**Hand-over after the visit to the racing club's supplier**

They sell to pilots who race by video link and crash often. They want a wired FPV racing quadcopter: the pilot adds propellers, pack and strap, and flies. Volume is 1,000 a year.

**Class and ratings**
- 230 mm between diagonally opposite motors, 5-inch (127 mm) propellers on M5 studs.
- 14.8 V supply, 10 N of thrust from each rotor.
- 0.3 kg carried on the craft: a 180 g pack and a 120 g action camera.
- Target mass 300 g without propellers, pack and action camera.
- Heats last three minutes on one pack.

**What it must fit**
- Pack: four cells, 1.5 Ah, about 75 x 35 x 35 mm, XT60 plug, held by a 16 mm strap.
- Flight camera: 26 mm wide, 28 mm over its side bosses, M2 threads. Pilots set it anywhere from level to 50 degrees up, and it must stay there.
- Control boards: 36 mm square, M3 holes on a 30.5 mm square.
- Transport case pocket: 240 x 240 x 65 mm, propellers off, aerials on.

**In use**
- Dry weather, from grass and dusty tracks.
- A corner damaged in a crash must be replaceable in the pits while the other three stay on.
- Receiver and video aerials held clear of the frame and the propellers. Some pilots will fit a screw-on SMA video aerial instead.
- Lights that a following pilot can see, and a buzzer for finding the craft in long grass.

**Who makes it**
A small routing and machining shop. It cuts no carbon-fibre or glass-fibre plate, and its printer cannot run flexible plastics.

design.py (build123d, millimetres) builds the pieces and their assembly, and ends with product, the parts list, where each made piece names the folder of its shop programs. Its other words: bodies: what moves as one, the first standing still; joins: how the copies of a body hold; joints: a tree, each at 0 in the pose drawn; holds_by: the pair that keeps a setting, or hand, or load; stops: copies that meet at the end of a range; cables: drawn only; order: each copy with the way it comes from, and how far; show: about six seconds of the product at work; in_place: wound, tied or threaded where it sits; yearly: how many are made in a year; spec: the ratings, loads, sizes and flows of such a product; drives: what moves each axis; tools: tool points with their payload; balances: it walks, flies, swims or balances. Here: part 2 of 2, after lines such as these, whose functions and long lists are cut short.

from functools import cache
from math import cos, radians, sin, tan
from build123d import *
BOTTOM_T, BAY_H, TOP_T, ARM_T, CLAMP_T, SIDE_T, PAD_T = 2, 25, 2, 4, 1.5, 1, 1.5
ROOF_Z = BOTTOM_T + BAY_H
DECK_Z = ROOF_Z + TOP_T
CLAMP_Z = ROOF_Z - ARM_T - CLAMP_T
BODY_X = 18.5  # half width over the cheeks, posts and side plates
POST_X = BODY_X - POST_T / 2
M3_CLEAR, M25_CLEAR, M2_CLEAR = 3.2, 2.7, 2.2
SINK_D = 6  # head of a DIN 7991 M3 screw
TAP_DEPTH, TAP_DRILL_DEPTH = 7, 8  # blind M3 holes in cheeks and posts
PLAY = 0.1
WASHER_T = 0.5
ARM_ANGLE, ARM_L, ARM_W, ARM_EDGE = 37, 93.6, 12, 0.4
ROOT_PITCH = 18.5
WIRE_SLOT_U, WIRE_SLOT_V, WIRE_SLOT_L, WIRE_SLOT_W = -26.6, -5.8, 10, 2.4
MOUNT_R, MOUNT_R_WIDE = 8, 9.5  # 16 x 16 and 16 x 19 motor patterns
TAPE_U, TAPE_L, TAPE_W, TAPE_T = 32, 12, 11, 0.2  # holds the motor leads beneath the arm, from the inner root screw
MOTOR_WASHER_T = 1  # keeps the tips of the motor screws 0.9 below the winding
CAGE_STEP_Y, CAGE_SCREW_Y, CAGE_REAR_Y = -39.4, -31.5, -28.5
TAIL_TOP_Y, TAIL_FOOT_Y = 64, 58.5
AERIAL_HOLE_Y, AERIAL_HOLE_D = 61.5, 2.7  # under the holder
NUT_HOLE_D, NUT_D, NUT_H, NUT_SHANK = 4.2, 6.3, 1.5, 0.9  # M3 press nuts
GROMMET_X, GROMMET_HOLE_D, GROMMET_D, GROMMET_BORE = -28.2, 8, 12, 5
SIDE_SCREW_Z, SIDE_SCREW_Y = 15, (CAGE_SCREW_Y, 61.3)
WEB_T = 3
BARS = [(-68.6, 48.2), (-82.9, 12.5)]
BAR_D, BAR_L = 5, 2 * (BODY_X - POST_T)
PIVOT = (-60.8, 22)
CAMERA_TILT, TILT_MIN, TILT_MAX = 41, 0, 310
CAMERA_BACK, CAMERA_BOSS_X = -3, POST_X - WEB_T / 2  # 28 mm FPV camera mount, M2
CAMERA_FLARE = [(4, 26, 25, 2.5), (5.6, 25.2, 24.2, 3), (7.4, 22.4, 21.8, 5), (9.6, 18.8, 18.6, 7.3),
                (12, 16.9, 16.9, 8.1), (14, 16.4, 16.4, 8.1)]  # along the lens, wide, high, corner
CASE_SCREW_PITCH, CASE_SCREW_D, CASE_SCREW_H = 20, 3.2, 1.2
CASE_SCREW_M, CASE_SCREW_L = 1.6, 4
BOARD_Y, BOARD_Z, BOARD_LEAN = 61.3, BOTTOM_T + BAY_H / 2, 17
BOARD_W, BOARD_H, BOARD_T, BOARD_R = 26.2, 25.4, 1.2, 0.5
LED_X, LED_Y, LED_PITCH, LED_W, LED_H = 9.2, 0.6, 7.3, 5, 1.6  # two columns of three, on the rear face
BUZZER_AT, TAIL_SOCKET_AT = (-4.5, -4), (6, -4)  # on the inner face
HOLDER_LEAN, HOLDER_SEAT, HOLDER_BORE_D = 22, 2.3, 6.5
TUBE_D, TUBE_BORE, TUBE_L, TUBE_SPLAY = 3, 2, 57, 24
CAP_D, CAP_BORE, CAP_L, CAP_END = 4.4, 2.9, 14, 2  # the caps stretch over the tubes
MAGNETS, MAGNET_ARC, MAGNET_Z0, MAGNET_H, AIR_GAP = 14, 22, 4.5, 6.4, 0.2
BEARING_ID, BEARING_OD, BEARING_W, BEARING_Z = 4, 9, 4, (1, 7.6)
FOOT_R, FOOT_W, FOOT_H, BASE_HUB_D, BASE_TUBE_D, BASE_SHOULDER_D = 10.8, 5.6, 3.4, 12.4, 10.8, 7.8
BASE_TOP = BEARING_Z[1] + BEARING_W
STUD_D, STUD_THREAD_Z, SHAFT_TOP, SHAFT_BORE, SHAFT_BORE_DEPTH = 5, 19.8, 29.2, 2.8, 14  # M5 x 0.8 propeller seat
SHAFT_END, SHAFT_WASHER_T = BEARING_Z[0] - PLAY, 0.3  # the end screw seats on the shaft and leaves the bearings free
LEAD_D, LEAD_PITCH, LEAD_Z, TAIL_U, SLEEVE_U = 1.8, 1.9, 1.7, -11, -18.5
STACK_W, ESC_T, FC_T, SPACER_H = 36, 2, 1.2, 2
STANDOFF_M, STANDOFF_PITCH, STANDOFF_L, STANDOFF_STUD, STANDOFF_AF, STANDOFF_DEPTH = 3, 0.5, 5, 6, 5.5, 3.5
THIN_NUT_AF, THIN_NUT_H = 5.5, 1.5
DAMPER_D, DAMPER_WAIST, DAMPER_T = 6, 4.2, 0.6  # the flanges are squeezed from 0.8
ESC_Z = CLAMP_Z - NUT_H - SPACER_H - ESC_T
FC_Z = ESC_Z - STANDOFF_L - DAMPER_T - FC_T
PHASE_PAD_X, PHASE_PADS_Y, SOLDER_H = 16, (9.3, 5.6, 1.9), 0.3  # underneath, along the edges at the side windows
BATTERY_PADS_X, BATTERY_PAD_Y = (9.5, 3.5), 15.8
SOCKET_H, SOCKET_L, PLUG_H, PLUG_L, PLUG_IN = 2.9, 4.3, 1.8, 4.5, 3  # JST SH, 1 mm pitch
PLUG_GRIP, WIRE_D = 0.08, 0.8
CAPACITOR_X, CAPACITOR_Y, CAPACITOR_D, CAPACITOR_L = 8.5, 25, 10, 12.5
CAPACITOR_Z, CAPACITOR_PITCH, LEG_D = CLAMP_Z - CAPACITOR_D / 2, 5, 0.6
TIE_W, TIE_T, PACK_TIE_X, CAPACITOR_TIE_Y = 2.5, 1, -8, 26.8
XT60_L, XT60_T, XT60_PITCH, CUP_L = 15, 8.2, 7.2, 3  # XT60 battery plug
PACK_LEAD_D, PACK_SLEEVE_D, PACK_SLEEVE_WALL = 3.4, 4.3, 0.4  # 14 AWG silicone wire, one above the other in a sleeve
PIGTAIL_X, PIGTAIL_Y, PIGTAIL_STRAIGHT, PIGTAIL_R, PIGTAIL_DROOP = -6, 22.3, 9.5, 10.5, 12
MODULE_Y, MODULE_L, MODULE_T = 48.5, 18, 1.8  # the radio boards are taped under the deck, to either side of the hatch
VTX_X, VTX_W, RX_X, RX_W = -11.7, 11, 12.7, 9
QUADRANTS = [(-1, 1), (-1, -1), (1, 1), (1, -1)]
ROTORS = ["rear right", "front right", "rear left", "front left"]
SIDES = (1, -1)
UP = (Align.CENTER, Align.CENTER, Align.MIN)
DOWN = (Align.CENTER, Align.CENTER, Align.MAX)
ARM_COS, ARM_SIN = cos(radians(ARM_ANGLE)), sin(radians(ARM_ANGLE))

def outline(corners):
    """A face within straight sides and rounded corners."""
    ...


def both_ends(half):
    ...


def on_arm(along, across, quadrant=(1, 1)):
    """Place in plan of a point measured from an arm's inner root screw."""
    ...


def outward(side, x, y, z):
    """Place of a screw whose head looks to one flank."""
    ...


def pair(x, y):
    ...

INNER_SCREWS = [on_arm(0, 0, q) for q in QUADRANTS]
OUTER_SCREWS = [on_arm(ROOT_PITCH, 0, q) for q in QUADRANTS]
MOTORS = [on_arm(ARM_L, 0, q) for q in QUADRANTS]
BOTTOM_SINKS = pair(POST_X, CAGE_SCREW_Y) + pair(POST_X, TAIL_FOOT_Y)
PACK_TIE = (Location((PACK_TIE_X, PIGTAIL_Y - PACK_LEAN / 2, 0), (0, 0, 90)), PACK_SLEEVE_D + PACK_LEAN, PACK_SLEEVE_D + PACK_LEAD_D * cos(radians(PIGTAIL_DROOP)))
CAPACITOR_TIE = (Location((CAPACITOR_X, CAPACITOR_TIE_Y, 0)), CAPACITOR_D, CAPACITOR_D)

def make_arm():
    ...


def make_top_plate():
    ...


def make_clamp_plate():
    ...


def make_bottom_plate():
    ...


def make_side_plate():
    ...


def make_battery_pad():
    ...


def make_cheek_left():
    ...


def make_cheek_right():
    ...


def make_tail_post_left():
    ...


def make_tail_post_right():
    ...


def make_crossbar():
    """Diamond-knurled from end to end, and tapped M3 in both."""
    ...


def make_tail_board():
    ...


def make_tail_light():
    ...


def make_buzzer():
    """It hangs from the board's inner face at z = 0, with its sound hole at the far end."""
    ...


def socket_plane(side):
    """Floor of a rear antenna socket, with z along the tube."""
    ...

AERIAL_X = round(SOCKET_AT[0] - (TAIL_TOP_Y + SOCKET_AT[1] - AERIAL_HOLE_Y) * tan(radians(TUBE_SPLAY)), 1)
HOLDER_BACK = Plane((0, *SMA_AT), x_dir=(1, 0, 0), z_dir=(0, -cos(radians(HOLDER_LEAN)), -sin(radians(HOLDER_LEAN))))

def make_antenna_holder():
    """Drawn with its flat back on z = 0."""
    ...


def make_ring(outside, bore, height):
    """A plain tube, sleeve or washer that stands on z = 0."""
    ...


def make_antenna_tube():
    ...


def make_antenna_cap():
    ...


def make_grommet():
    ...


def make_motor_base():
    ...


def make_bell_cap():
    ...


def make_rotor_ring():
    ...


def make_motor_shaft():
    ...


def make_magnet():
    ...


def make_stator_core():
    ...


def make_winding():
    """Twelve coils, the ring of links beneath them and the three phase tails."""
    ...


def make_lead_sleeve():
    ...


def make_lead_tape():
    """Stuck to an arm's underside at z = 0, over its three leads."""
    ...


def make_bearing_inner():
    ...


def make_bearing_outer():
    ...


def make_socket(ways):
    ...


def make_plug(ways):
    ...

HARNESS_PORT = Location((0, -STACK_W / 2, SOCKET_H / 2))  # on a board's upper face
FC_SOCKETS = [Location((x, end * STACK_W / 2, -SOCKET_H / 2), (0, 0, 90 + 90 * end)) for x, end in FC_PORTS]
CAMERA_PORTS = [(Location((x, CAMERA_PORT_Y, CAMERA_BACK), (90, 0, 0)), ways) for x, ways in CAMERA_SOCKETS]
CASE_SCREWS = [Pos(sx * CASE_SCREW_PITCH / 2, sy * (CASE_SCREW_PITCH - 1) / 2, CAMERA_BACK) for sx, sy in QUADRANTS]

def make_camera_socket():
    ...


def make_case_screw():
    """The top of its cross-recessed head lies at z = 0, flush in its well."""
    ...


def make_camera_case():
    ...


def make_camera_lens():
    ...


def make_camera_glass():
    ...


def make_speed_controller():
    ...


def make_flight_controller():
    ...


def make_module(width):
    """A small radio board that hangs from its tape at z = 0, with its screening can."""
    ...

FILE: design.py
def make_capacitor():
    """It lies along y under the clamp plate, with its legs cranked up to the speed controller's pads."""
    rise, reach = ESC_Z + ESC_T + SOLDER_H + LEG_D / 2 - CAPACITOR_Z, CAPACITOR_Y - BATTERY_PAD_Y + 1
    with BuildPart() as capacitor:
        Cylinder(CAPACITOR_D / 2, CAPACITOR_L, rotation=(-90, 0, 0), align=UP)
        fillet(capacitor.edges().filter_by(GeomType.CIRCLE), 0.6)
        for x, _ in pair(CAPACITOR_PITCH / 2, 0):
            with BuildLine() as leg:
                FilletPolyline((x, 0, 0), (x, -1, 0), (x, -2.5, rise), (x, -reach, rise), radius=0.8)
            with BuildSketch(Plane.XZ), Locations((x, 0)):
                Circle(LEG_D / 2)
            sweep(path=leg.line)
    return capacitor.part


def make_battery_plug():
    shroud = both_ends([(7.8, 1.8, 0.3), (5.4, XT60_T / 2, 0.3), (-7.8, XT60_T / 2, 0.5)])
    with BuildPart() as plug:
        extrude(outline(shroud), XT60_L, dir=(0, 0, 1))
        with BuildSketch(Plane.XY.offset(XT60_L)):
            add(outline([(0.9 * x, 0.82 * y, r) for x, y, r in shroud]))
            with Locations(pair(XT60_PITCH / 2, 0)):
                Circle(1.75, mode=Mode.SUBTRACT)
        extrude(amount=-7, mode=Mode.SUBTRACT)
        with Locations(pair(XT60_PITCH / 2, 0)):
            Cylinder(2.2, CUP_L, align=DOWN)  # solder cups, in heat-shrink sleeve
    return plug.part


def pigtail_station(share):
    """That far round the pigtail's bend: a plane on the upper lead, with z along it and x toward the lower lead, and their distance."""
    turn = radians(90 * share)
    origin = (-PIGTAIL_STRAIGHT - PIGTAIL_R * sin(turn), PIGTAIL_R * (1 - cos(turn)), 0)
    spread = (XT60_PITCH - PACK_LEAD_D) * (1 - cos(2 * turn)) / 2
    return Plane(origin, x_dir=(0, 0, -1), z_dir=(-cos(turn), sin(turn), 0)), PACK_LEAD_D + spread


def make_pack_sleeve():
    """Straight along -x, then round the bend, where the leads part toward the plug's cups."""
    with BuildPart() as sleeve:
        for across, mode in ((PACK_SLEEVE_D, Mode.ADD), (PACK_SLEEVE_D - 2 * PACK_SLEEVE_WALL, Mode.SUBTRACT)):
            sections = []
            for plane, pitch in (pigtail_station(k / 8) for k in range(9)):
                with BuildSketch(plane, mode=Mode.PRIVATE) as section, Locations((pitch / 2, 0)):
                    SlotCenterToCenter(pitch, across)
                sections.append(section.sketch)
            loft(sections, mode=mode)
            extrude(sections[0], PIGTAIL_STRAIGHT, dir=(1, 0, 0), mode=mode)
    return sleeve.part


def make_cable_tie(width, depth):
    """Drawn closed through the clamp plate's slots, round what hangs under z = 0."""
    def loop(out):
        x, top, bottom = width / 2 + out, CLAMP_T + out, -depth - out
        return outline([(x, top, out), (-x, top, out), (-x, bottom, x - 0.4), (x, bottom, x - 0.4)])

    with BuildPart() as tie:
        with BuildSketch(Plane.XZ):
            add(loop(TIE_T))
            add(loop(0), mode=Mode.SUBTRACT)
        extrude(amount=TIE_W / 2, both=True)
        with Locations((width / 2, 0, -3)):
            Box(3.6, 4.7, 5, align=(Align.MIN, Align.CENTER, Align.CENTER))  # ratchet head
    return tie.part


def make_damper():
    with BuildPart() as damper:
        with Locations((0, 0, -DAMPER_T)):
            add(make_ring(DAMPER_D, 3, FC_T + 2 * DAMPER_T))
        add(make_ring(DAMPER_D + 1, DAMPER_WAIST, FC_T), mode=Mode.SUBTRACT)
    return damper.part


# ================================================================ fasteners

def make_screw(d, length, head_d, head_h, key, kind):
    r, tip = d / 2, 0.12 * d
    top = 0 if kind == "countersunk" else head_h
    with BuildPart() as screw:
        with BuildSketch(Plane.XZ):
            with BuildLine():
                shank = [(0, top), (0, -length), (r - tip, -length), (r, tip - length)]
                if kind == "button":
                    Polyline(*shank, (r, 0), (head_d / 2, 0), (head_d / 2, 0.15 * head_h))
                    RadiusArc((head_d / 2, 0.15 * head_h), (0.62 * key, top), -0.55 * head_d)
                    Line((0.62 * key, top), (0, top))
                elif kind == "cap":
                    Polyline(*shank, (r, 0), (head_d / 2, 0), (head_d / 2, top - 0.2), (head_d / 2 - 0.2, top), close=True)
                else:
                    Polyline(*shank, (r, r - head_d / 2), (head_d / 2, 0), close=True)
            make_face()
        revolve(axis=Axis.Z)
        with BuildSketch(Plane.XY.offset(top)):
            RegularPolygon(key / 2, 6, major_radius=False)
        extrude(amount=-0.65 * head_h, mode=Mode.SUBTRACT)
    return screw.part


def make_press_nut():
    with BuildPart() as nut:
        Cylinder(NUT_D / 2, NUT_H, align=UP)
        Cylinder(NUT_HOLE_D / 2, NUT_SHANK, align=DOWN)
        Cylinder(3 / 2, 4 * NUT_H, mode=Mode.SUBTRACT)
    return nut.part


def make_thin_nut():
    with BuildPart() as nut:
        with BuildSketch():
            RegularPolygon(THIN_NUT_AF / 2, 6, major_radius=False)
            Circle(3 / 2, mode=Mode.SUBTRACT)
        extrude(amount=THIN_NUT_H)
    return nut.part


def make_standoff():
    up, down = (Align.CENTER, Align.CENTER, Align.MIN), (Align.CENTER, Align.CENTER, Align.MAX)
    with BuildPart() as standoff:
        Cylinder(0.59 * STANDOFF_AF, STANDOFF_L, align=up)
        chamfer(standoff.edges().filter_by(GeomType.CIRCLE), 0.08 * STANDOFF_AF)  # turned ends, which cut the hexagon's corners
        with BuildSketch():
            RegularPolygon(STANDOFF_AF / 2, 6, major_radius=False, rotation=30)
        extrude(amount=STANDOFF_L, mode=Mode.INTERSECT)
        with Locations((0, 0, STANDOFF_L)):
            Cylinder(STANDOFF_M / 2, STANDOFF_DEPTH, align=down, mode=Mode.SUBTRACT)  # female thread, at its major diameter
        Cylinder(STANDOFF_M / 2 - 0.65 * STANDOFF_PITCH, 1.5 * STANDOFF_PITCH, align=down)  # undercut
        with Locations((0, 0, -1.5 * STANDOFF_PITCH)):
            Cylinder(STANDOFF_M / 2, STANDOFF_STUD - 1.5 * STANDOFF_PITCH, align=down)  # stud
        chamfer(standoff.edges().group_by(Axis.Z)[0], 0.6 * STANDOFF_PITCH)
    return standoff.part


# ================================================================ places

FLIP = Rot(180, 0, 0)
HEADINGS = [ARM_ANGLE * sx * sy + (0 if sx > 0 else 180) for sx, sy in QUADRANTS]
ARM_PLACES = [Pos(x, y, ROOF_Z - ARM_T / 2) * Rot(0, 0, a) * Rot(0 if x * y > 0 else 180, 0, 0) for (x, y), a in zip(INNER_SCREWS, HEADINGS)]
MOTOR_PLACES = [Location((x, y, ROOF_Z), (0, 0, a)) for (x, y), a in zip(MOTORS, HEADINGS)]
MOUNT_PLACES = [place * Rot(0, 0, 45 + 90 * k) * Pos(MOUNT_R, 0, -ARM_T) * FLIP for place in MOTOR_PLACES for k in range(4)]
TAPE_PLACES = [Location((x, y, ROOF_Z - ARM_T), (0, 0, a)) for (x, y), a in zip(INNER_SCREWS, HEADINGS)]
BELL_TURNS = [5, 50, 20, 22]
BELL_PLACES = [Location((x, y, ROOF_Z), (0, 0, a)) for (x, y), a in zip(MOTORS, BELL_TURNS)]
CAMERA = Location((0, *PIVOT), (90 - CAMERA_TILT, 0, 0))
BOARD = Location(Plane((0, BOARD_Y, BOARD_Z), x_dir=(-1, 0, 0), z_dir=(0, cos(radians(BOARD_LEAN)), -sin(radians(BOARD_LEAN))))) * Pos(0, 0, -BOARD_T / 2)
HOLDER = Pos(0, TAIL_TOP_Y, DECK_Z)
TUBES = [HOLDER * Location(socket_plane(side)) for side in SIDES]
ESC, FC = Pos(0, 0, ESC_Z), Pos(0, 0, FC_Z)
TAIL_PORT = BOARD * Location((*TAIL_SOCKET_AT, -SOCKET_L), (90, 0, 0))
SIGNAL_PLUGS = [FC * place for place in FC_SOCKETS] + [CAMERA * CAMERA_PORTS[0][0], TAIL_PORT]
HARNESS_PLUGS = [ESC * Pos(Z=ESC_T) * HARNESS_PORT, FC * Pos(Z=FC_T) * HARNESS_PORT]
PIGTAIL = Location((PIGTAIL_X, PIGTAIL_Y, CLAMP_Z - PACK_SLEEVE_D / 2), (-PIGTAIL_DROOP, 0, 0))
XT60 = PIGTAIL * Location(pigtail_station(1)[0]) * Pos(XT60_PITCH / 2, 0, CUP_L)


def flank(x):
    return Location(Plane.YZ.offset(x))


if __name__ == "__main__":
    arm, side_plate, crossbar = make_arm(), make_side_plate(), make_crossbar()
    tube, tube_cap = make_antenna_tube(), make_antenna_cap()
    base, bell, ring, shaft = make_motor_base(), make_bell_cap(), make_rotor_ring(), make_motor_shaft()
    core, winding, sleeve, magnet = make_stator_core(), make_winding(), make_lead_sleeve(), make_magnet()
    inner, outer = make_bearing_inner(), make_bearing_outer()
    button = {length: make_screw(3, length, 5.7, 1.65, 2, "button") for length in (8, 10, 12)}
    sunk = {length: make_screw(3, length, SINK_D, 1.7, 2, "countersunk") for length in (8, 16)}
    side_screw = make_screw(2.5, 5, 4.7, 1.4, 1.5, "button")
    shaft_screw, camera_screw = make_screw(2, 4, 3.8, 2, 1.5, "cap"), make_screw(2, 6, 3.8, 1.3, 1.3, "button")
    case_screw, tape = make_case_screw(), make_lead_tape()
    shaft_washer, camera_washer = make_ring(5, M2_CLEAR, SHAFT_WASHER_T), make_ring(5, M2_CLEAR, WASHER_T)
    press_nut, spacer, damper = make_press_nut(), make_ring(6, M3_CLEAR, SPACER_H), make_damper()
    standoff, nut, motor_washer = make_standoff(), make_thin_nut(), make_ring(6, M3_CLEAR, MOTOR_WASHER_T)
    signal_plug, harness_plug, tail_light = make_plug(4), make_plug(8), make_tail_light()
    web_x = POST_X + WEB_T / 2
    assembly = Compound(children=[
        Pos(0, 0, ROOF_Z) * make_top_plate(),  # Top plate-1
        *[place * arm for place in ARM_PLACES],  # Arm
        Pos(0, 0, CLAMP_Z) * make_clamp_plate(),  # Clamp plate-1
        Pos(0, 0, 0) * make_bottom_plate(),  # Bottom plate-1
        *[flank(x) * side_plate for x in (BODY_X - SIDE_T, -BODY_X)],  # Side plate
        flank(POST_X) * make_cheek_left(),  # Cheek left-1
        flank(-POST_X) * make_cheek_right(),  # Cheek right-1
        *[Location((0, y, z), (0, 90, 0)) * crossbar for y, z in BARS],  # Crossbar
        flank(POST_X) * make_tail_post_left(),  # Tail post left-1
        flank(-POST_X) * make_tail_post_right(),  # Tail post right-1
        BOARD * make_tail_board(),  # Tail board-1
        TAIL_PORT * make_socket(4),  # Tail socket-1
        *[BOARD * Pos(x, LED_Y + k * LED_PITCH, BOARD_T) * tail_light for x in (LED_X, -LED_X) for k in (-1, 0, 1)],  # Tail light
        BOARD * Pos(*BUZZER_AT, 0) * make_buzzer(),  # Buzzer-1
        Pos(0, 0, DECK_Z) * make_battery_pad(),  # Battery pad-1
        HOLDER * Location(HOLDER_BACK) * make_antenna_holder(),  # Antenna holder-1
        *[place * tube for place in TUBES],  # Antenna tube
        *[place * Pos(0, 0, TUBE_L + CAP_END - CAP_L) * tube_cap for place in TUBES],  # Antenna cap
        Pos(GROMMET_X, 0, CLAMP_Z + CLAMP_T) * make_grommet(),  # Grommet-1
        *[Pos(x, y, CLAMP_Z) * FLIP * press_nut for x, y in INNER_SCREWS + OUTER_SCREWS],  # Press nut
        *[Pos(x, y, DECK_Z) * sunk[16] for x, y in INNER_SCREWS],  # Stack screw
        *[Pos(x, y, DECK_Z) * button[10] for x, y in OUTER_SCREWS],  # Button screw
        *[Pos(x, y, DECK_Z + HOLDER_SEAT) * button[10] for x, y in pair(POST_X, TAIL_TOP_Y)],  # Button screw
        *[Pos(x, y, DECK_Z) * sunk[8] for x, y in pair(POST_X, CAGE_SCREW_Y)],  # Body screw
        *[Pos(x, y, 0) * FLIP * sunk[8] for x, y in BOTTOM_SINKS],  # Body screw
        *[outward(side, BODY_X, y, z) * button[12] for side in SIDES for y, z in BARS],  # Crossbar screw
        *[outward(side, BODY_X, y, SIDE_SCREW_Z) * side_screw for side in SIDES for y in SIDE_SCREW_Y],  # Side screw
        CAMERA * make_camera_case(),  # Camera case-1
        CAMERA * make_camera_lens(),  # Camera lens-1
        CAMERA * make_camera_glass(),  # Camera glass-1
        CAMERA * make_camera_socket(),  # Camera socket-1
        *[CAMERA * place * case_screw for place in CASE_SCREWS],  # Case screw
        *[CAMERA * outward(side, web_x, 0, 0) * camera_washer for side in SIDES],  # Camera washer
        *[CAMERA * outward(side, web_x + WASHER_T, 0, 0) * camera_screw for side in SIDES],  # Camera screw
        *[place * base for place in MOTOR_PLACES],  # Motor base
        *[place * core for place in MOTOR_PLACES],  # Stator core
        *[place * winding for place in MOTOR_PLACES],  # Stator winding
        *[place * sleeve for place in MOTOR_PLACES],  # Lead sleeve
        *[place * Pos(0, 0, z) * outer for place in MOTOR_PLACES for z in BEARING_Z],  # Bearing outer ring
        *[place * Pos(0, 0, z) * inner for place in MOTOR_PLACES for z in BEARING_Z],  # Bearing inner ring
        *[place * shaft for place in BELL_PLACES],  # Motor shaft
        *[place * bell for place in BELL_PLACES],  # Bell cap
        *[place * ring for place in BELL_PLACES],  # Rotor ring
        *[place * Rot(0, 0, k * 360 / MAGNETS) * magnet for place in BELL_PLACES for k in range(MAGNETS)],  # Rotor magnet
        *[place * Pos(0, 0, SHAFT_END) * FLIP * shaft_washer for place in BELL_PLACES],  # Shaft washer
        *[place * Pos(0, 0, SHAFT_END - SHAFT_WASHER_T) * FLIP * shaft_screw for place in BELL_PLACES],  # Shaft screw
        *[place * motor_washer for place in MOUNT_PLACES],  # Motor washer
        *[place * Pos(0, 0, MOTOR_WASHER_T) * button[8] for place in MOUNT_PLACES],  # Motor screw
        *[place * tape for place in TAPE_PLACES],  # Lead tape
        *[Pos(x, y, ESC_Z + ESC_T) * spacer for x, y in INNER_SCREWS],  # Stack spacer
        ESC * make_speed_controller(),  # Speed controller-1
        Pos(CAPACITOR_X, CAPACITOR_Y, CAPACITOR_Z) * make_capacitor(),  # Capacitor-1
        Pos(Z=CLAMP_Z) * CAPACITOR_TIE[0] * make_cable_tie(*CAPACITOR_TIE[1:]),  # Capacitor tie-1
        Pos(Z=CLAMP_Z) * PACK_TIE[0] * make_cable_tie(*PACK_TIE[1:]),  # Cable tie-1
        *[Pos(x, y, ESC_Z - STANDOFF_L) * standoff for x, y in INNER_SCREWS],  # Stack standoff
        *[Pos(x, y, FC_Z) * damper for x, y in INNER_SCREWS],  # Stack damper
        FC * make_flight_controller(),  # Flight controller-1
        *[Location((x, y, FC_Z - DAMPER_T), (0, 0, 90)) * FLIP * nut for x, y in INNER_SCREWS],  # Stack nut
        *[place * harness_plug for place in HARNESS_PLUGS],  # Harness plug
        *[place * signal_plug for place in SIGNAL_PLUGS],  # Signal plug
        Pos(VTX_X, MODULE_Y, ROOF_Z) * make_module(VTX_W),  # Video transmitter-1
        Pos(RX_X, MODULE_Y, ROOF_Z) * make_module(RX_W),  # Receiver-1
        PIGTAIL * make_pack_sleeve(),  # Pack sleeve-1
        XT60 * make_battery_plug(),  # Battery plug-1
    ])


# ================================================================ product

def copies(name, first, last=None):
    """Names of the copies 1 to first, or first to last."""
    return [f"{name}-{n}" for n in (range(first, last + 1) if last else range(1, first + 1))]


def share(name, motor, each):
    """The copies of a piece that belong to one motor."""
    return copies(name, (motor - 1) * each + 1, motor * each)


def step(names, way=None, travel=30):
    names = [names] if isinstance(names, str) else names
    return {"put": names, "from": list(way), "travel": travel} if way else {"put": names}


def thread(male, d, pitch, start, end):
    return {"male": male, "d": d, "pitch": pitch, "from": list(start), "to": list(end)}


def spot(place, x=0, y=0, z=0):
    return (place * Pos(x, y, z)).position


def heading(place, x, y, z):
    return spot(place, x, y, z) - spot(place)


def cable(d, finish, *points):
    """points: (place, direction) on the frame, or (place, direction, body)."""
    return {"d": d, "finish": finish, "through": [[p[2] if len(p) > 2 else "frame", [round(v, 2) for v in Vector(p[0])],
                                                   [round(v, 3) for v in Vector(p[1]).normalized()]] for p in points]}


def loom(colours, *points):
    """Signal wires side by side, at the plugs' pitch."""
    return [cable(WIRE_D, f"{colour} plastic", *[(Vector(p[0]) + (k - (len(colours) - 1) / 2, 0, 0), *p[1:]) for p in points])
            for k, colour in enumerate(colours)]


def motor_lead(quadrant, k):
    """One phase: out of the sleeve, down through the arm's slot, under the tape, and on to its pad."""
    sx, sy = quadrant

    def at(u, v, z, du, dv, dz):
        x, y = on_arm(ARM_L + u, v, quadrant)
        return (x, y, ROOF_Z + z), (sx * (du * ARM_COS - dv * ARM_SIN), sy * (du * ARM_SIN + dv * ARM_COS), dz)

    v, stagger = (k - 1) * LEAD_PITCH, (1 - k) * 2.2
    slot_u = WIRE_SLOT_U + 0.4 + stagger
    under = -ARM_T - LEAD_D / 2
    pad_y, pad_z = PHASE_PADS_Y[k], ESC_Z - SOLDER_H - LEAD_D / 2
    return cable(LEAD_D, "black rubber", at(TAIL_U, v, LEAD_Z, -1, 0, 0), at(SLEEVE_U, v, LEAD_Z, -1, -0.2, 0.3),
                 at(slot_u, WIRE_SLOT_V + 0.2, 0, -0.5, -0.6, -1), at(slot_u - 2, WIRE_SLOT_V + 0.1, -ARM_T, -0.5, 0.3, -1),
                 at(slot_u - 8, 0.5 - v, -7.2, -1, 0.8, 0.2), at(TAPE_U + TAPE_L - ARM_L, -v, under, -1, 0, 0), at(TAPE_U - ARM_L, -v, under, -1, 0, 0),
                 at(ROOT_PITCH + 2 - ARM_L, -2 - 1.1 * v, -10.2, -1, -0.25, -0.45),  # in an arc clear of plate, nut and screw
                 ((sx * PHASE_PAD_X, sy * pad_y, pad_z), (-sx, -sy * (0.5 + 0.15 * k), 0)))


def pack_lead(k):
    """From its pad into the sleeve, and through it to the plug's cup; 0 is the upper lead."""
    pad = ((BATTERY_PADS_X[k], BATTERY_PAD_Y, ESC_Z - SOLDER_H - PACK_LEAD_D / 2), (-0.7, 1, -0.15))
    rise = [((2.5, PIGTAIL_Y - 0.5, 16.3), (-1, 0.4, 0.6))] if k == 0 else []
    bend = [(PIGTAIL * Location(plane), pitch) for plane, pitch in map(pigtail_station, (0, 0.5, 1))]
    return cable(PACK_LEAD_D, f"{('red', 'black')[k]} rubber", pad, *rise, (spot(PIGTAIL, z=-k * PACK_LEAD_D), RIGHT),
                 *[(spot(place, x=k * pitch), heading(place, k * slope, 0, 1)) for (place, pitch), slope in zip(bend, (0, 0.35, 0))])


def module_end(x):
    """Where a lead comes up to the pads at a radio board's front end."""
    return (x, MODULE_Y - MODULE_L / 2 + 3, ROOF_Z - MODULE_T - WIRE_D / 2), (0, 0.6, 1)


def aerial(side, x, tube):
    """Thin coaxial cable from a radio board's rear end, through the deck and along its tube; its last length is the aerial."""
    return cable(1, "grey plastic", ((x, MODULE_Y + MODULE_L / 2 - 3, ROOF_Z - MODULE_T - 0.5), (-side, 0.4, -0.6)),
                 ((side * (AERIAL_X + 1.5), AERIAL_HOLE_Y - 2.5, ROOF_Z - 3.5), (-side * 0.7, 0.8, 0.5)),
                 ((side * AERIAL_X, AERIAL_HOLE_Y, ROOF_Z + 0.5), (0, 0.15, 1)),
                 (spot(tube, z=-3), heading(tube, 0, 0, 1)), (spot(tube, z=TUBE_L - 2), heading(tube, 0, 0, 1)))


def plug_end(place, way=1, body="frame"):
    return spot(place, y=PLUG_IN - PLUG_L), heading(place, 0, -way, 0), body


def rotor_parts(n):
    return [f"Bell cap-{n}", f"Motor shaft-{n}", f"Rotor ring-{n}", f"Shaft washer-{n}", f"Shaft screw-{n}",
            *share("Rotor magnet", n, MAGNETS), *share("Bearing inner ring", n, 2)]


def stator_parts(n):
    return [f"Motor base-{n}", f"Stator core-{n}", f"Stator winding-{n}", f"Lead sleeve-{n}", *share("Bearing outer ring", n, 2)]


def made(name, material, finish, **more):
    return {name: {"folder": name.lower().replace(" ", "_"), "material": material, "finish": finish, **more}}


def bought(name, what, finish, material=None, grams=None, **more):
    return {name: {"bought": what, "finish": finish, **({"material": material, "grams": grams} if material else {}), **more}}


def case_thread(male, place, length):
    return thread(male, CASE_SCREW_M, 0.35, spot(place, z=CASE_SCREW_H), spot(place, z=CASE_SCREW_H + length))


def sunk_screw(name, length, grams):
    return bought(name, f"countersunk socket screw DIN 7991 M3x{length}, grade 12.9, thread-locked", SCREW, "steel", grams,
                  threads=[thread(True, 3, 0.5, (0, 0, -1.7), (0, 0, -length))])


ABOVE, BELOW, LEFT, RIGHT, AHEAD, BEHIND = (0, 0, 1), (0, 0, -1), (1, 0, 0), (-1, 0, 0), (0, -1, 0), (0, 1, 0)
LAMINATE, CARBON, ALLOY, SILVER, SCREW = "phenolic laminate", "#4b4c53 plastic", "aluminium 7075-T6", "aluminium", "nickel"
DARK_ALLOY = "#4b4c53 anodised"
MOTOR = "brushless outrunner motor 2306, 2750 KV, 16.8 V, 30 A lasting and 45 A for 10 s, M5 shaft, dynamically balanced, three 20 AWG leads"
XT60_LEAD = "XT60 battery plug on two sleeved 14 AWG silicone leads, 60 A lasting, 180 A in bursts"
TIE = "cable tie 2.5 x 100, nylon, 80 N"
FPV_CAMERA = "FPV camera 26 mm with brass M2 inserts, 600 TVL, 2.3 mm lens, 5 V 0.13 A"
LENS_THREAD = (12, 0.5, (0, 0, CAMERA_FLARE[-1][0]), (0, 0, CAMERA_FLARE[-1][0] - 5))
CAMERA_PARTS = ["Camera case-1", "Camera lens-1", "Camera glass-1", "Camera socket-1", *copies("Case screw", 4)]
FOUR_WAYS = ["red", "black", "yellow", "white"]  # ways 1 to 4 of every signal plug: 5 V, ground and two signals
FOUR_WAYS_AFT = FOUR_WAYS[::-1]  # the sockets that face aft have way 1 toward +x, and so has the tail board's
MOTOR_NUMBERS = range(1, 5)
KV, VOLTS, RATED_AMPS, PEAK_AMPS = 2750, 14.8, 30, 45
TORQUE_PER_AMP = 9.55 / KV

product = {
    "name": "FPV racing quadcopter, 5 inch, 230 mm hybrid X",
    "yearly": 1000,
    "pieces": {
        **made("Top plate", ALLOY, DARK_ALLOY), **made("Arm", ALLOY, DARK_ALLOY),
        **made("Clamp plate", LAMINATE, CARBON), **made("Bottom plate", LAMINATE, CARBON), **made("Side plate", LAMINATE, CARBON),
        **made("Cheek left", ALLOY, SILVER), **made("Cheek right", ALLOY, SILVER),
        **made("Tail post left", ALLOY, SILVER), **made("Tail post right", ALLOY, SILVER),
        **made("Crossbar", "aluminium 6061-T6", "black anodised",
               threads=[thread(False, 3, 0.5, (0, 0, end * BAR_L / 2), (0, 0, end * (BAR_L / 2 - TAP_DEPTH))) for end in SIDES]),
        **made("Tail board", "FR4", "black plastic"),
        **made("Battery pad", "rubber EPDM", "black rubber"),
        **made("Antenna holder", "PA12", "#f7a012 plastic"),
        **made("Antenna tube", "LDPE", "black plastic"),
        **bought("Motor base", MOTOR, SILVER, ALLOY, 2.2,
                 threads=[thread(False, 3, 0.5, spot(foot), spot(foot, z=FOOT_H)) for foot in PolarLocations(MOUNT_R, 4, 45)]),
        **bought("Stator core", MOTOR, "#2f5a3c paint", "electrical steel", 7.5), **bought("Stator winding", MOTOR, "copper", "copper", 6),
        **bought("Lead sleeve", MOTOR, "black rubber", "rubber", 0.2), **bought("Bell cap", MOTOR, SILVER, ALLOY, 2),
        **bought("Rotor ring", MOTOR, "blackened steel", "steel", 4.4), **bought("Rotor magnet", MOTOR, "nickel", "neodymium", 0.3),
        **bought("Motor shaft", MOTOR, "stainless steel", "stainless steel 420", 3,
                 threads=[thread(True, STUD_D, 0.8, (0, 0, STUD_THREAD_Z), (0, 0, SHAFT_TOP))]),
        **bought("Bearing outer ring", MOTOR, "steel", "bearing steel", 0.7), **bought("Bearing inner ring", MOTOR, "steel", "bearing steel", 0.3),
        **bought("Shaft washer", MOTOR, "brass", "brass", 0.04), **bought("Shaft screw", MOTOR, "blackened steel", "steel", 0.25),
        **bought("Lead tape", "self-adhesive cloth tape, 12 wide", "black rubber", "fabric", 0.05, flexible=True),
        **bought("Motor screw", "ISO7380 M3x8 thread-locked", SCREW),
        **bought("Motor washer", "spacer washer M3, 3.2 x 6 x 1, aluminium", "black anodised", "aluminium", 0.05),
        **bought("Button screw", "ISO7380 M3x10 thread-locked", SCREW),
        **bought("Crossbar screw", "ISO7380 M3x12 thread-locked", SCREW), **bought("Side screw", "ISO7380 M2.5x5 thread-locked", "blackened steel"),
        **bought("Camera screw", "button head socket screw M2x6", "blackened steel", "steel", 0.2, threads=[thread(True, 2, 0.4, (0, 0, 0), (0, 0, -6))]),
        **bought("Camera washer", "DIN137 M2", "blackened steel"),
        **sunk_screw("Stack screw", 16, 0.9), **sunk_screw("Body screw", 8, 0.5),
        **bought("Press nut", "CLINCH M3", "zinc steel"),  # with the knurled shank that laminate takes
        **bought("Grommet", "domed rubber grommet, 5 mm bore, for an 8 mm hole in 1.5 mm sheet", "black rubber", "rubber", 0.4, flexible=True),
        **bought("Antenna cap", "vinyl end cap for 3 mm tube, 14 long", "black plastic", "soft PVC", 0.15),
        **bought("Camera case", FPV_CAMERA, "#f8701a plastic", "ABS", 9,
                 threads=[thread(False, 2, 0.4, (side * CAMERA_BOSS_X, 0, 0), (side * (CAMERA_BOSS_X - 4), 0, 0)) for side in SIDES]
                 + [thread(False, *LENS_THREAD), *[case_thread(False, place, CASE_SCREW_L + 1) for place in CASE_SCREWS]]),
        **bought("Camera lens", FPV_CAMERA, "black plastic", "aluminium", 4.5, threads=[thread(True, *LENS_THREAD)]),
        **bought("Camera glass", FPV_CAMERA, "#1c2430 glass", "glass", 0.1),
        **bought("Camera socket", FPV_CAMERA, "#d8cfb4 plastic", "PA6", 0.1),
        **bought("Case screw", FPV_CAMERA, "blackened steel", "steel", 0.1, threads=[case_thread(True, Pos(), CASE_SCREW_L)]),
        **bought("Speed controller", "four-in-one brushless speed controller, 4 x 45 A lasting, with current limit, 16.8 V, 30.5 mm pattern", "black plastic", "FR4", 12),
        **bought("Flight controller", "F4 flight controller with gyro, video overlay and 5 V 2 A regulator, 30.5 mm pattern", "black plastic", "FR4", 7),
        **bought("Video transmitter", "5.8 GHz video transmitter 200 mW with sleeve dipole on its coaxial lead, 5 V 0.4 A", "black plastic", "FR4", 2.5),
        **bought("Receiver", "2.4 GHz receiver with coaxial aerial, 5 V 0.05 A", "black plastic", "FR4", 1.6),
        **bought("Capacitor", "low-ESR capacitor 470 uF 35 V, 10 x 12.5", "black plastic", "aluminium", 1.8),
        **bought("Battery plug", XT60_LEAD, "black plastic", "PA6", 3.5), **bought("Pack sleeve", XT60_LEAD, "black rubber", "silicone", 0.2),
        **bought("Cable tie", TIE, "black plastic", "pa66", 0.1, flexible=True), **bought("Capacitor tie", TIE, "black plastic", "pa66", 0.15, flexible=True),
        **bought("Harness plug", "JST SH plug, 8 ways", "white plastic", "PA6", 0.1),
        **bought("Signal plug", "JST SH plug, 4 ways", "white plastic", "PA6", 0.05),
        **bought("Tail socket", "JST SH socket, 4 ways, top entry, surface mount", "white plastic", "PA6", 0.1),
        **bought("Tail light", "addressable RGB LED WS2812B, 5 x 5 x 1.6, surface mount, 5 V 0.06 A", "white plastic", "PA6", 0.08),
        **bought("Buzzer", "active magnetic buzzer 9.6 x 5, surface mount, 5 V 0.04 A", "black plastic", "PA6", 0.8),
        **bought("Stack spacer", "round spacer M3 x 2, bore 3.2, outside 6, nylon", "black plastic", "PA6", 0.05),
        **bought("Stack standoff", "male-female hexagon standoff M3 x 5 + 6, 5.5 across flats, nylon", "black plastic", "PA6", 0.17,
                 threads=[thread(False, 3, 0.5, (0, 0, STANDOFF_L), (0, 0, STANDOFF_L - STANDOFF_DEPTH)),
                          thread(True, 3, 0.5, (0, 0, -0.75), (0, 0, -STANDOFF_STUD))]),
        **bought("Stack damper", "silicone damping grommet M3, for a 4.2 mm hole in a 1.2 mm board", "black rubber", "silicone", 0.04),
        **bought("Stack nut", "ISO4035 M3 thread-locked", "blackened steel"),
    },
    "bodies": {
        "frame": ["Top plate-1"],
        "camera": [*CAMERA_PARTS, "Signal plug-5", *copies("Camera screw", 2), *copies("Camera washer", 2)],
        **{f"{name} rotor": rotor_parts(n) for n, name in zip(MOTOR_NUMBERS, ROTORS)},
    },
    "joins": [
        *[[f"Lead tape-{n}", f"Arm-{n}", "glue"] for n in MOTOR_NUMBERS],
        *[[name, "Clamp plate-1", "press"] for name in copies("Press nut", 8)],
        ["Grommet-1", "Clamp plate-1", "snap"], ["Battery pad-1", "Top plate-1", "glue"], ["Camera glass-1", "Camera lens-1", "glue"],
        *[[f"Antenna tube-{n}", "Antenna holder-1", "press"] for n in (1, 2)],
        *[[f"Antenna cap-{n}", f"Antenna tube-{n}", "press"] for n in (1, 2)],
        *[[name, "Flight controller-1", "snap"] for name in copies("Stack damper", 4)],
        ["Capacitor-1", "Speed controller-1", "solder"], ["Capacitor tie-1", "Clamp plate-1", "tie"],
        ["Cable tie-1", "Clamp plate-1", "tie"], ["Cable tie-1", "Pack sleeve-1", "tie"],
        ["Video transmitter-1", "Top plate-1", "glue"], ["Receiver-1", "Top plate-1", "glue"],  # double-sided insulating tape
        # The signal plugs hold by friction locks, and pull out by hand
        ["Harness plug-1", "Speed controller-1", "press"], ["Harness plug-2", "Flight controller-1", "press"],
        *[[name, "Flight controller-1", "press"] for name in copies("Signal plug", 4)], ["Signal plug-5", "Camera socket-1", "press"],
        ["Tail socket-1", "Tail board-1", "solder"], ["Signal plug-6", "Tail socket-1", "press"],
        *[[name, "Tail board-1", "solder"] for name in copies("Tail light", 6)], ["Buzzer-1", "Tail board-1", "solder"],
    ],
    "joints": [
        *[{"name": name, "type": "hinge", "on": "frame", "moves": f"{name} rotor", "at": [x, y, ROOF_Z + BASE_TOP], "axis": [0, 0, 1]}
          for name, (x, y) in zip(ROTORS, MOTORS)],
        {"name": "camera tilt", "type": "hinge", "on": "frame", "moves": "camera", "at": [0, *PIVOT], "axis": [-1, 0, 0],
         "range": [TILT_MIN - CAMERA_TILT, TILT_MAX - CAMERA_TILT], "holds_by": ["Camera case-1", "Cheek left-1"]},
    ],

    "stops": [{"joint": "camera tilt", "at": end - CAMERA_TILT, "between": ["Camera lens-1", "Crossbar-2"]} for end in (TILT_MIN, TILT_MAX)],
    # Direct drive, 40,700 rpm unloaded; a 5-inch propeller at full throttle asks 0.15 N m
    "drives": [{"joint": name, "by": [f"Stator core-{n}", f"Rotor ring-{n}"], "rated": round(RATED_AMPS * TORQUE_PER_AMP, 3),
                "peak": round(PEAK_AMPS * TORQUE_PER_AMP, 3), "speed": KV * VOLTS * 6} for n, name in zip(MOTOR_NUMBERS, ROTORS)],
    # The pilot adds four 5-inch propellers with M5 lock nuts, and straps the flight pack and an action camera to the deck
    "tools": [{"on": "Battery pad-1", "at": [0, 0, DECK_Z + PAD_T], "payload_kg": 0.3}],
    "balances": True,
    # Pack rail: 4-cell 1.5 Ah pack, 14.8 V (16.8 V full), 60 A lasting for all four motors together and 180 A for two seconds; a flight
    #   of 3.6 minutes at an average of 20 A would take 80 % of its charge. The pack's own lead comes down the right flank to the XT60 plug, which hangs outside the bay,
    #   below the propellers and clear of the deck. Two sleeved 14 AWG leads, tied to the clamp plate, go on to the speed controller;
    #   its capacitor lies apart from them. Each motor has a channel limited to 45 A and three 20 AWG leads, and is timed by its back-EMF.
    #   There is no fuse: the speed controller cuts a stalled motor, and the buzzer warns of a flat pack.
    #   After two seconds above 60 A the flight controller cuts the total back to that.
    # The eight-way harness brings the flight controller pack voltage (1 A) and the current signal, and returns four throttle lines.
    # 5 V rail: the flight controller's regulator, 2 A, by four-way leads to the camera (0.13 A), the video transmitter (0.4 A),
    #   the receiver (0.05 A) and the tail board (0.4 A, with LED data and the buzzer's minus, which the flight controller switches
    #   to ground). The gyro is on the board.
    # Aerials: the receiver's lies in the left tube and the video dipole in the right one, both clear of the frame. The holder's SMA eye
    #   and the tail board's hole are empty as sold; they take a pigtail for a screw-on video aerial in the dipole's place.
    # Stop: the radio's arming switch or its failsafe cuts all four channels; pulling the pack's plug isolates the craft.
    "cables": [
        *[motor_lead(quadrant, k) for quadrant in QUADRANTS for k in range(3)],
        *[pack_lead(k) for k in range(2)],
        *loom(FOUR_WAYS + ["white"] * 4, plug_end(HARNESS_PLUGS[0]), ((0, -23.3, (ESC_Z + ESC_T + FC_Z + FC_T + SOCKET_H) / 2), BELOW),
              plug_end(HARNESS_PLUGS[1], -1)),
        # The camera's lead has a bight, for all the tilts that are flown
        *loom(FOUR_WAYS, plug_end(SIGNAL_PLUGS[0]), ((-6, -43, 6.5), AHEAD), ((-4, -48.5, 11.5), (0.3, 0.1, 1)), ((-2, -45, 18.5), (0.2, 0.3, 1)),
              plug_end(SIGNAL_PLUGS[4], -1, "camera")),
        *loom(FOUR_WAYS_AFT, plug_end(SIGNAL_PLUGS[1]), ((-11.5, 32, 8.5), (-0.2, 1, 0.3)), ((VTX_X - 0.8, 39, 16), (0, 0.4, 1)), module_end(VTX_X)),
        *loom(FOUR_WAYS_AFT, plug_end(SIGNAL_PLUGS[2]), ((-1, 31, 5.5), (-0.2, 1, 0)), ((-4.5, 44, 13), (-0.2, 1, 0.4)), plug_end(TAIL_PORT, -1)),
        *loom(FOUR_WAYS_AFT, plug_end(SIGNAL_PLUGS[3]), ((11, 35, 7.5), (0.2, 1, 0.15)), ((RX_X, 41.5, 15), (0, 0.05, 1)), module_end(RX_X)),
        *[aerial(side, x, tube) for side, x, tube in zip(SIDES, (RX_X, VTX_X), TUBES)],
    ],
    "order": [
        {"group": "clamp", "steps": [step("Clamp plate-1"), step(copies("Press nut", 8), BELOW, 8), step("Grommet-1", ABOVE, 10)]},
        {"group": "cage", "steps": [
            step("Cheek left-1"), step(copies("Crossbar", 2), RIGHT, 10), step(copies("Crossbar screw", 2), LEFT, 15),
            step(CAMERA_PARTS, RIGHT, 35), step("Cheek right-1", RIGHT, 10),
            step(copies("Crossbar screw", 3, 4), RIGHT, 15), step("Camera washer-1", LEFT, 8), step("Camera screw-1", LEFT, 10),
            step("Camera washer-2", RIGHT, 8), step("Camera screw-2", RIGHT, 10), step("Signal plug-5", heading(SIGNAL_PLUGS[4], 0, -1, 0), 5)]},
        {"group": "light", "steps": [step("Tail board-1"), step(copies("Tail light", 6), heading(BOARD, 0, 0, 1), 5),
                                     step("Buzzer-1", heading(BOARD, 0, 0, -1), 5), step("Tail socket-1", heading(BOARD, 0, 0, -1), 5), step("Signal plug-6", heading(BOARD, 0, 0, -1), 5)]},
        {"group": "power", "steps": [step("Speed controller-1"), step("Capacitor-1", ABOVE, 10), step("Harness plug-1", AHEAD, 6)]},
        {"group": "control", "steps": [step("Flight controller-1"), step(copies("Stack damper", 4), ABOVE, 6)]},
        # The stack screws are started first, and guide each arm's fork as it slides in between the plates
        step("Top plate-1"), step("@clamp", BELOW, 12), step(copies("Stack screw", 4), ABOVE, 20),
        *[item for n, arm in zip(MOTOR_NUMBERS, ARM_PLACES) for item in (step(f"Arm-{n}", heading(arm, 1, 0, 0), 30), step(f"Button screw-{n}", ABOVE, 20))],
        *[item for n in MOTOR_NUMBERS for item in (step(stator_parts(n) + rotor_parts(n), ABOVE, 10), step(share("Motor washer", n, 4), BELOW, 5),
                                                   step(share("Motor screw", n, 4), BELOW, 10), step(f"Lead tape-{n}", BELOW, 5))],
        step(copies("Stack spacer", 4), BELOW, 12), step("@power", BELOW, 15), step(copies("Stack standoff", 4), BELOW, 10),
        # The motor and pack leads are soldered now, with the craft on its back and every pad open
        step(["Battery plug-1", "Pack sleeve-1"], BELOW, 25), {"put": ["Cable tie-1"], "in_place": "tied"}, {"put": ["Capacitor tie-1"], "in_place": "tied"},
        step("@control", BELOW, 15), step(copies("Stack nut", 4), BELOW, 8), step(["Video transmitter-1", "Receiver-1"], BELOW, 30),
        step("@cage", AHEAD, 30), step(copies("Body screw", 2), ABOVE, 12), step("Antenna holder-1", ABOVE, 15),
        step("Tail post left-1", BELOW, 30), step("Button screw-5", ABOVE, 15), step("Tail post right-1", BELOW, 30), step("Button screw-6", ABOVE, 15),
        step("@light", heading(BOARD, 0, -1, 0), 30),
        step(["Harness plug-2", "Signal plug-1"], AHEAD, 6), step(copies("Signal plug", 2, 4), BEHIND, 6),
        {"put": ["Side plate-1"], "path": [[SIDE_T + PLAY, 0, 0], [0, 0, -30]]}, step(copies("Side screw", 2), LEFT, 8),
        {"put": ["Side plate-2"], "path": [[-SIDE_T - PLAY, 0, 0], [0, 0, -30]]}, step(copies("Side screw", 3, 4), RIGHT, 8),
        step("Bottom plate-1", BELOW, 25), step(copies("Body screw", 3, 6), BELOW, 12), step("Battery pad-1", ABOVE, 10),
        *[step(f"{name}-{n}", heading(tube, 0, 0, 1), 15) for n, tube in zip((1, 2), TUBES) for name in ("Antenna tube", "Antenna cap")],
    ],
    "show": [
        {"move": {"camera tilt": 15 - CAMERA_TILT}, "seconds": 0.8},
        {"move": {"camera tilt": 50 - CAMERA_TILT}, "seconds": 1},
        {"light": True, "seconds": 0.4},
        {"move": dict(zip(ROTORS, (-540, 540, 540, -540))), "seconds": 1.3},
        {"move": dict(zip(ROTORS, (-1980, 1980, 1980, -1980))), "seconds": 1.5, "steady": True},
        {"move": dict(zip(ROTORS, (-2700, 2700, 3240, -3240))), "seconds": 1.2, "steady": True},
    ],
    "spec": {"grams": 297, "size": [213, None, None], "volts": VOLTS, "mates": [[f"Motor shaft-{n}", "M5"] for n in MOTOR_NUMBERS],
             "loads": [{"on": f"Motor base-{n}", "newtons": 10, "way": list(ABOVE)} for n in MOTOR_NUMBERS]},
}
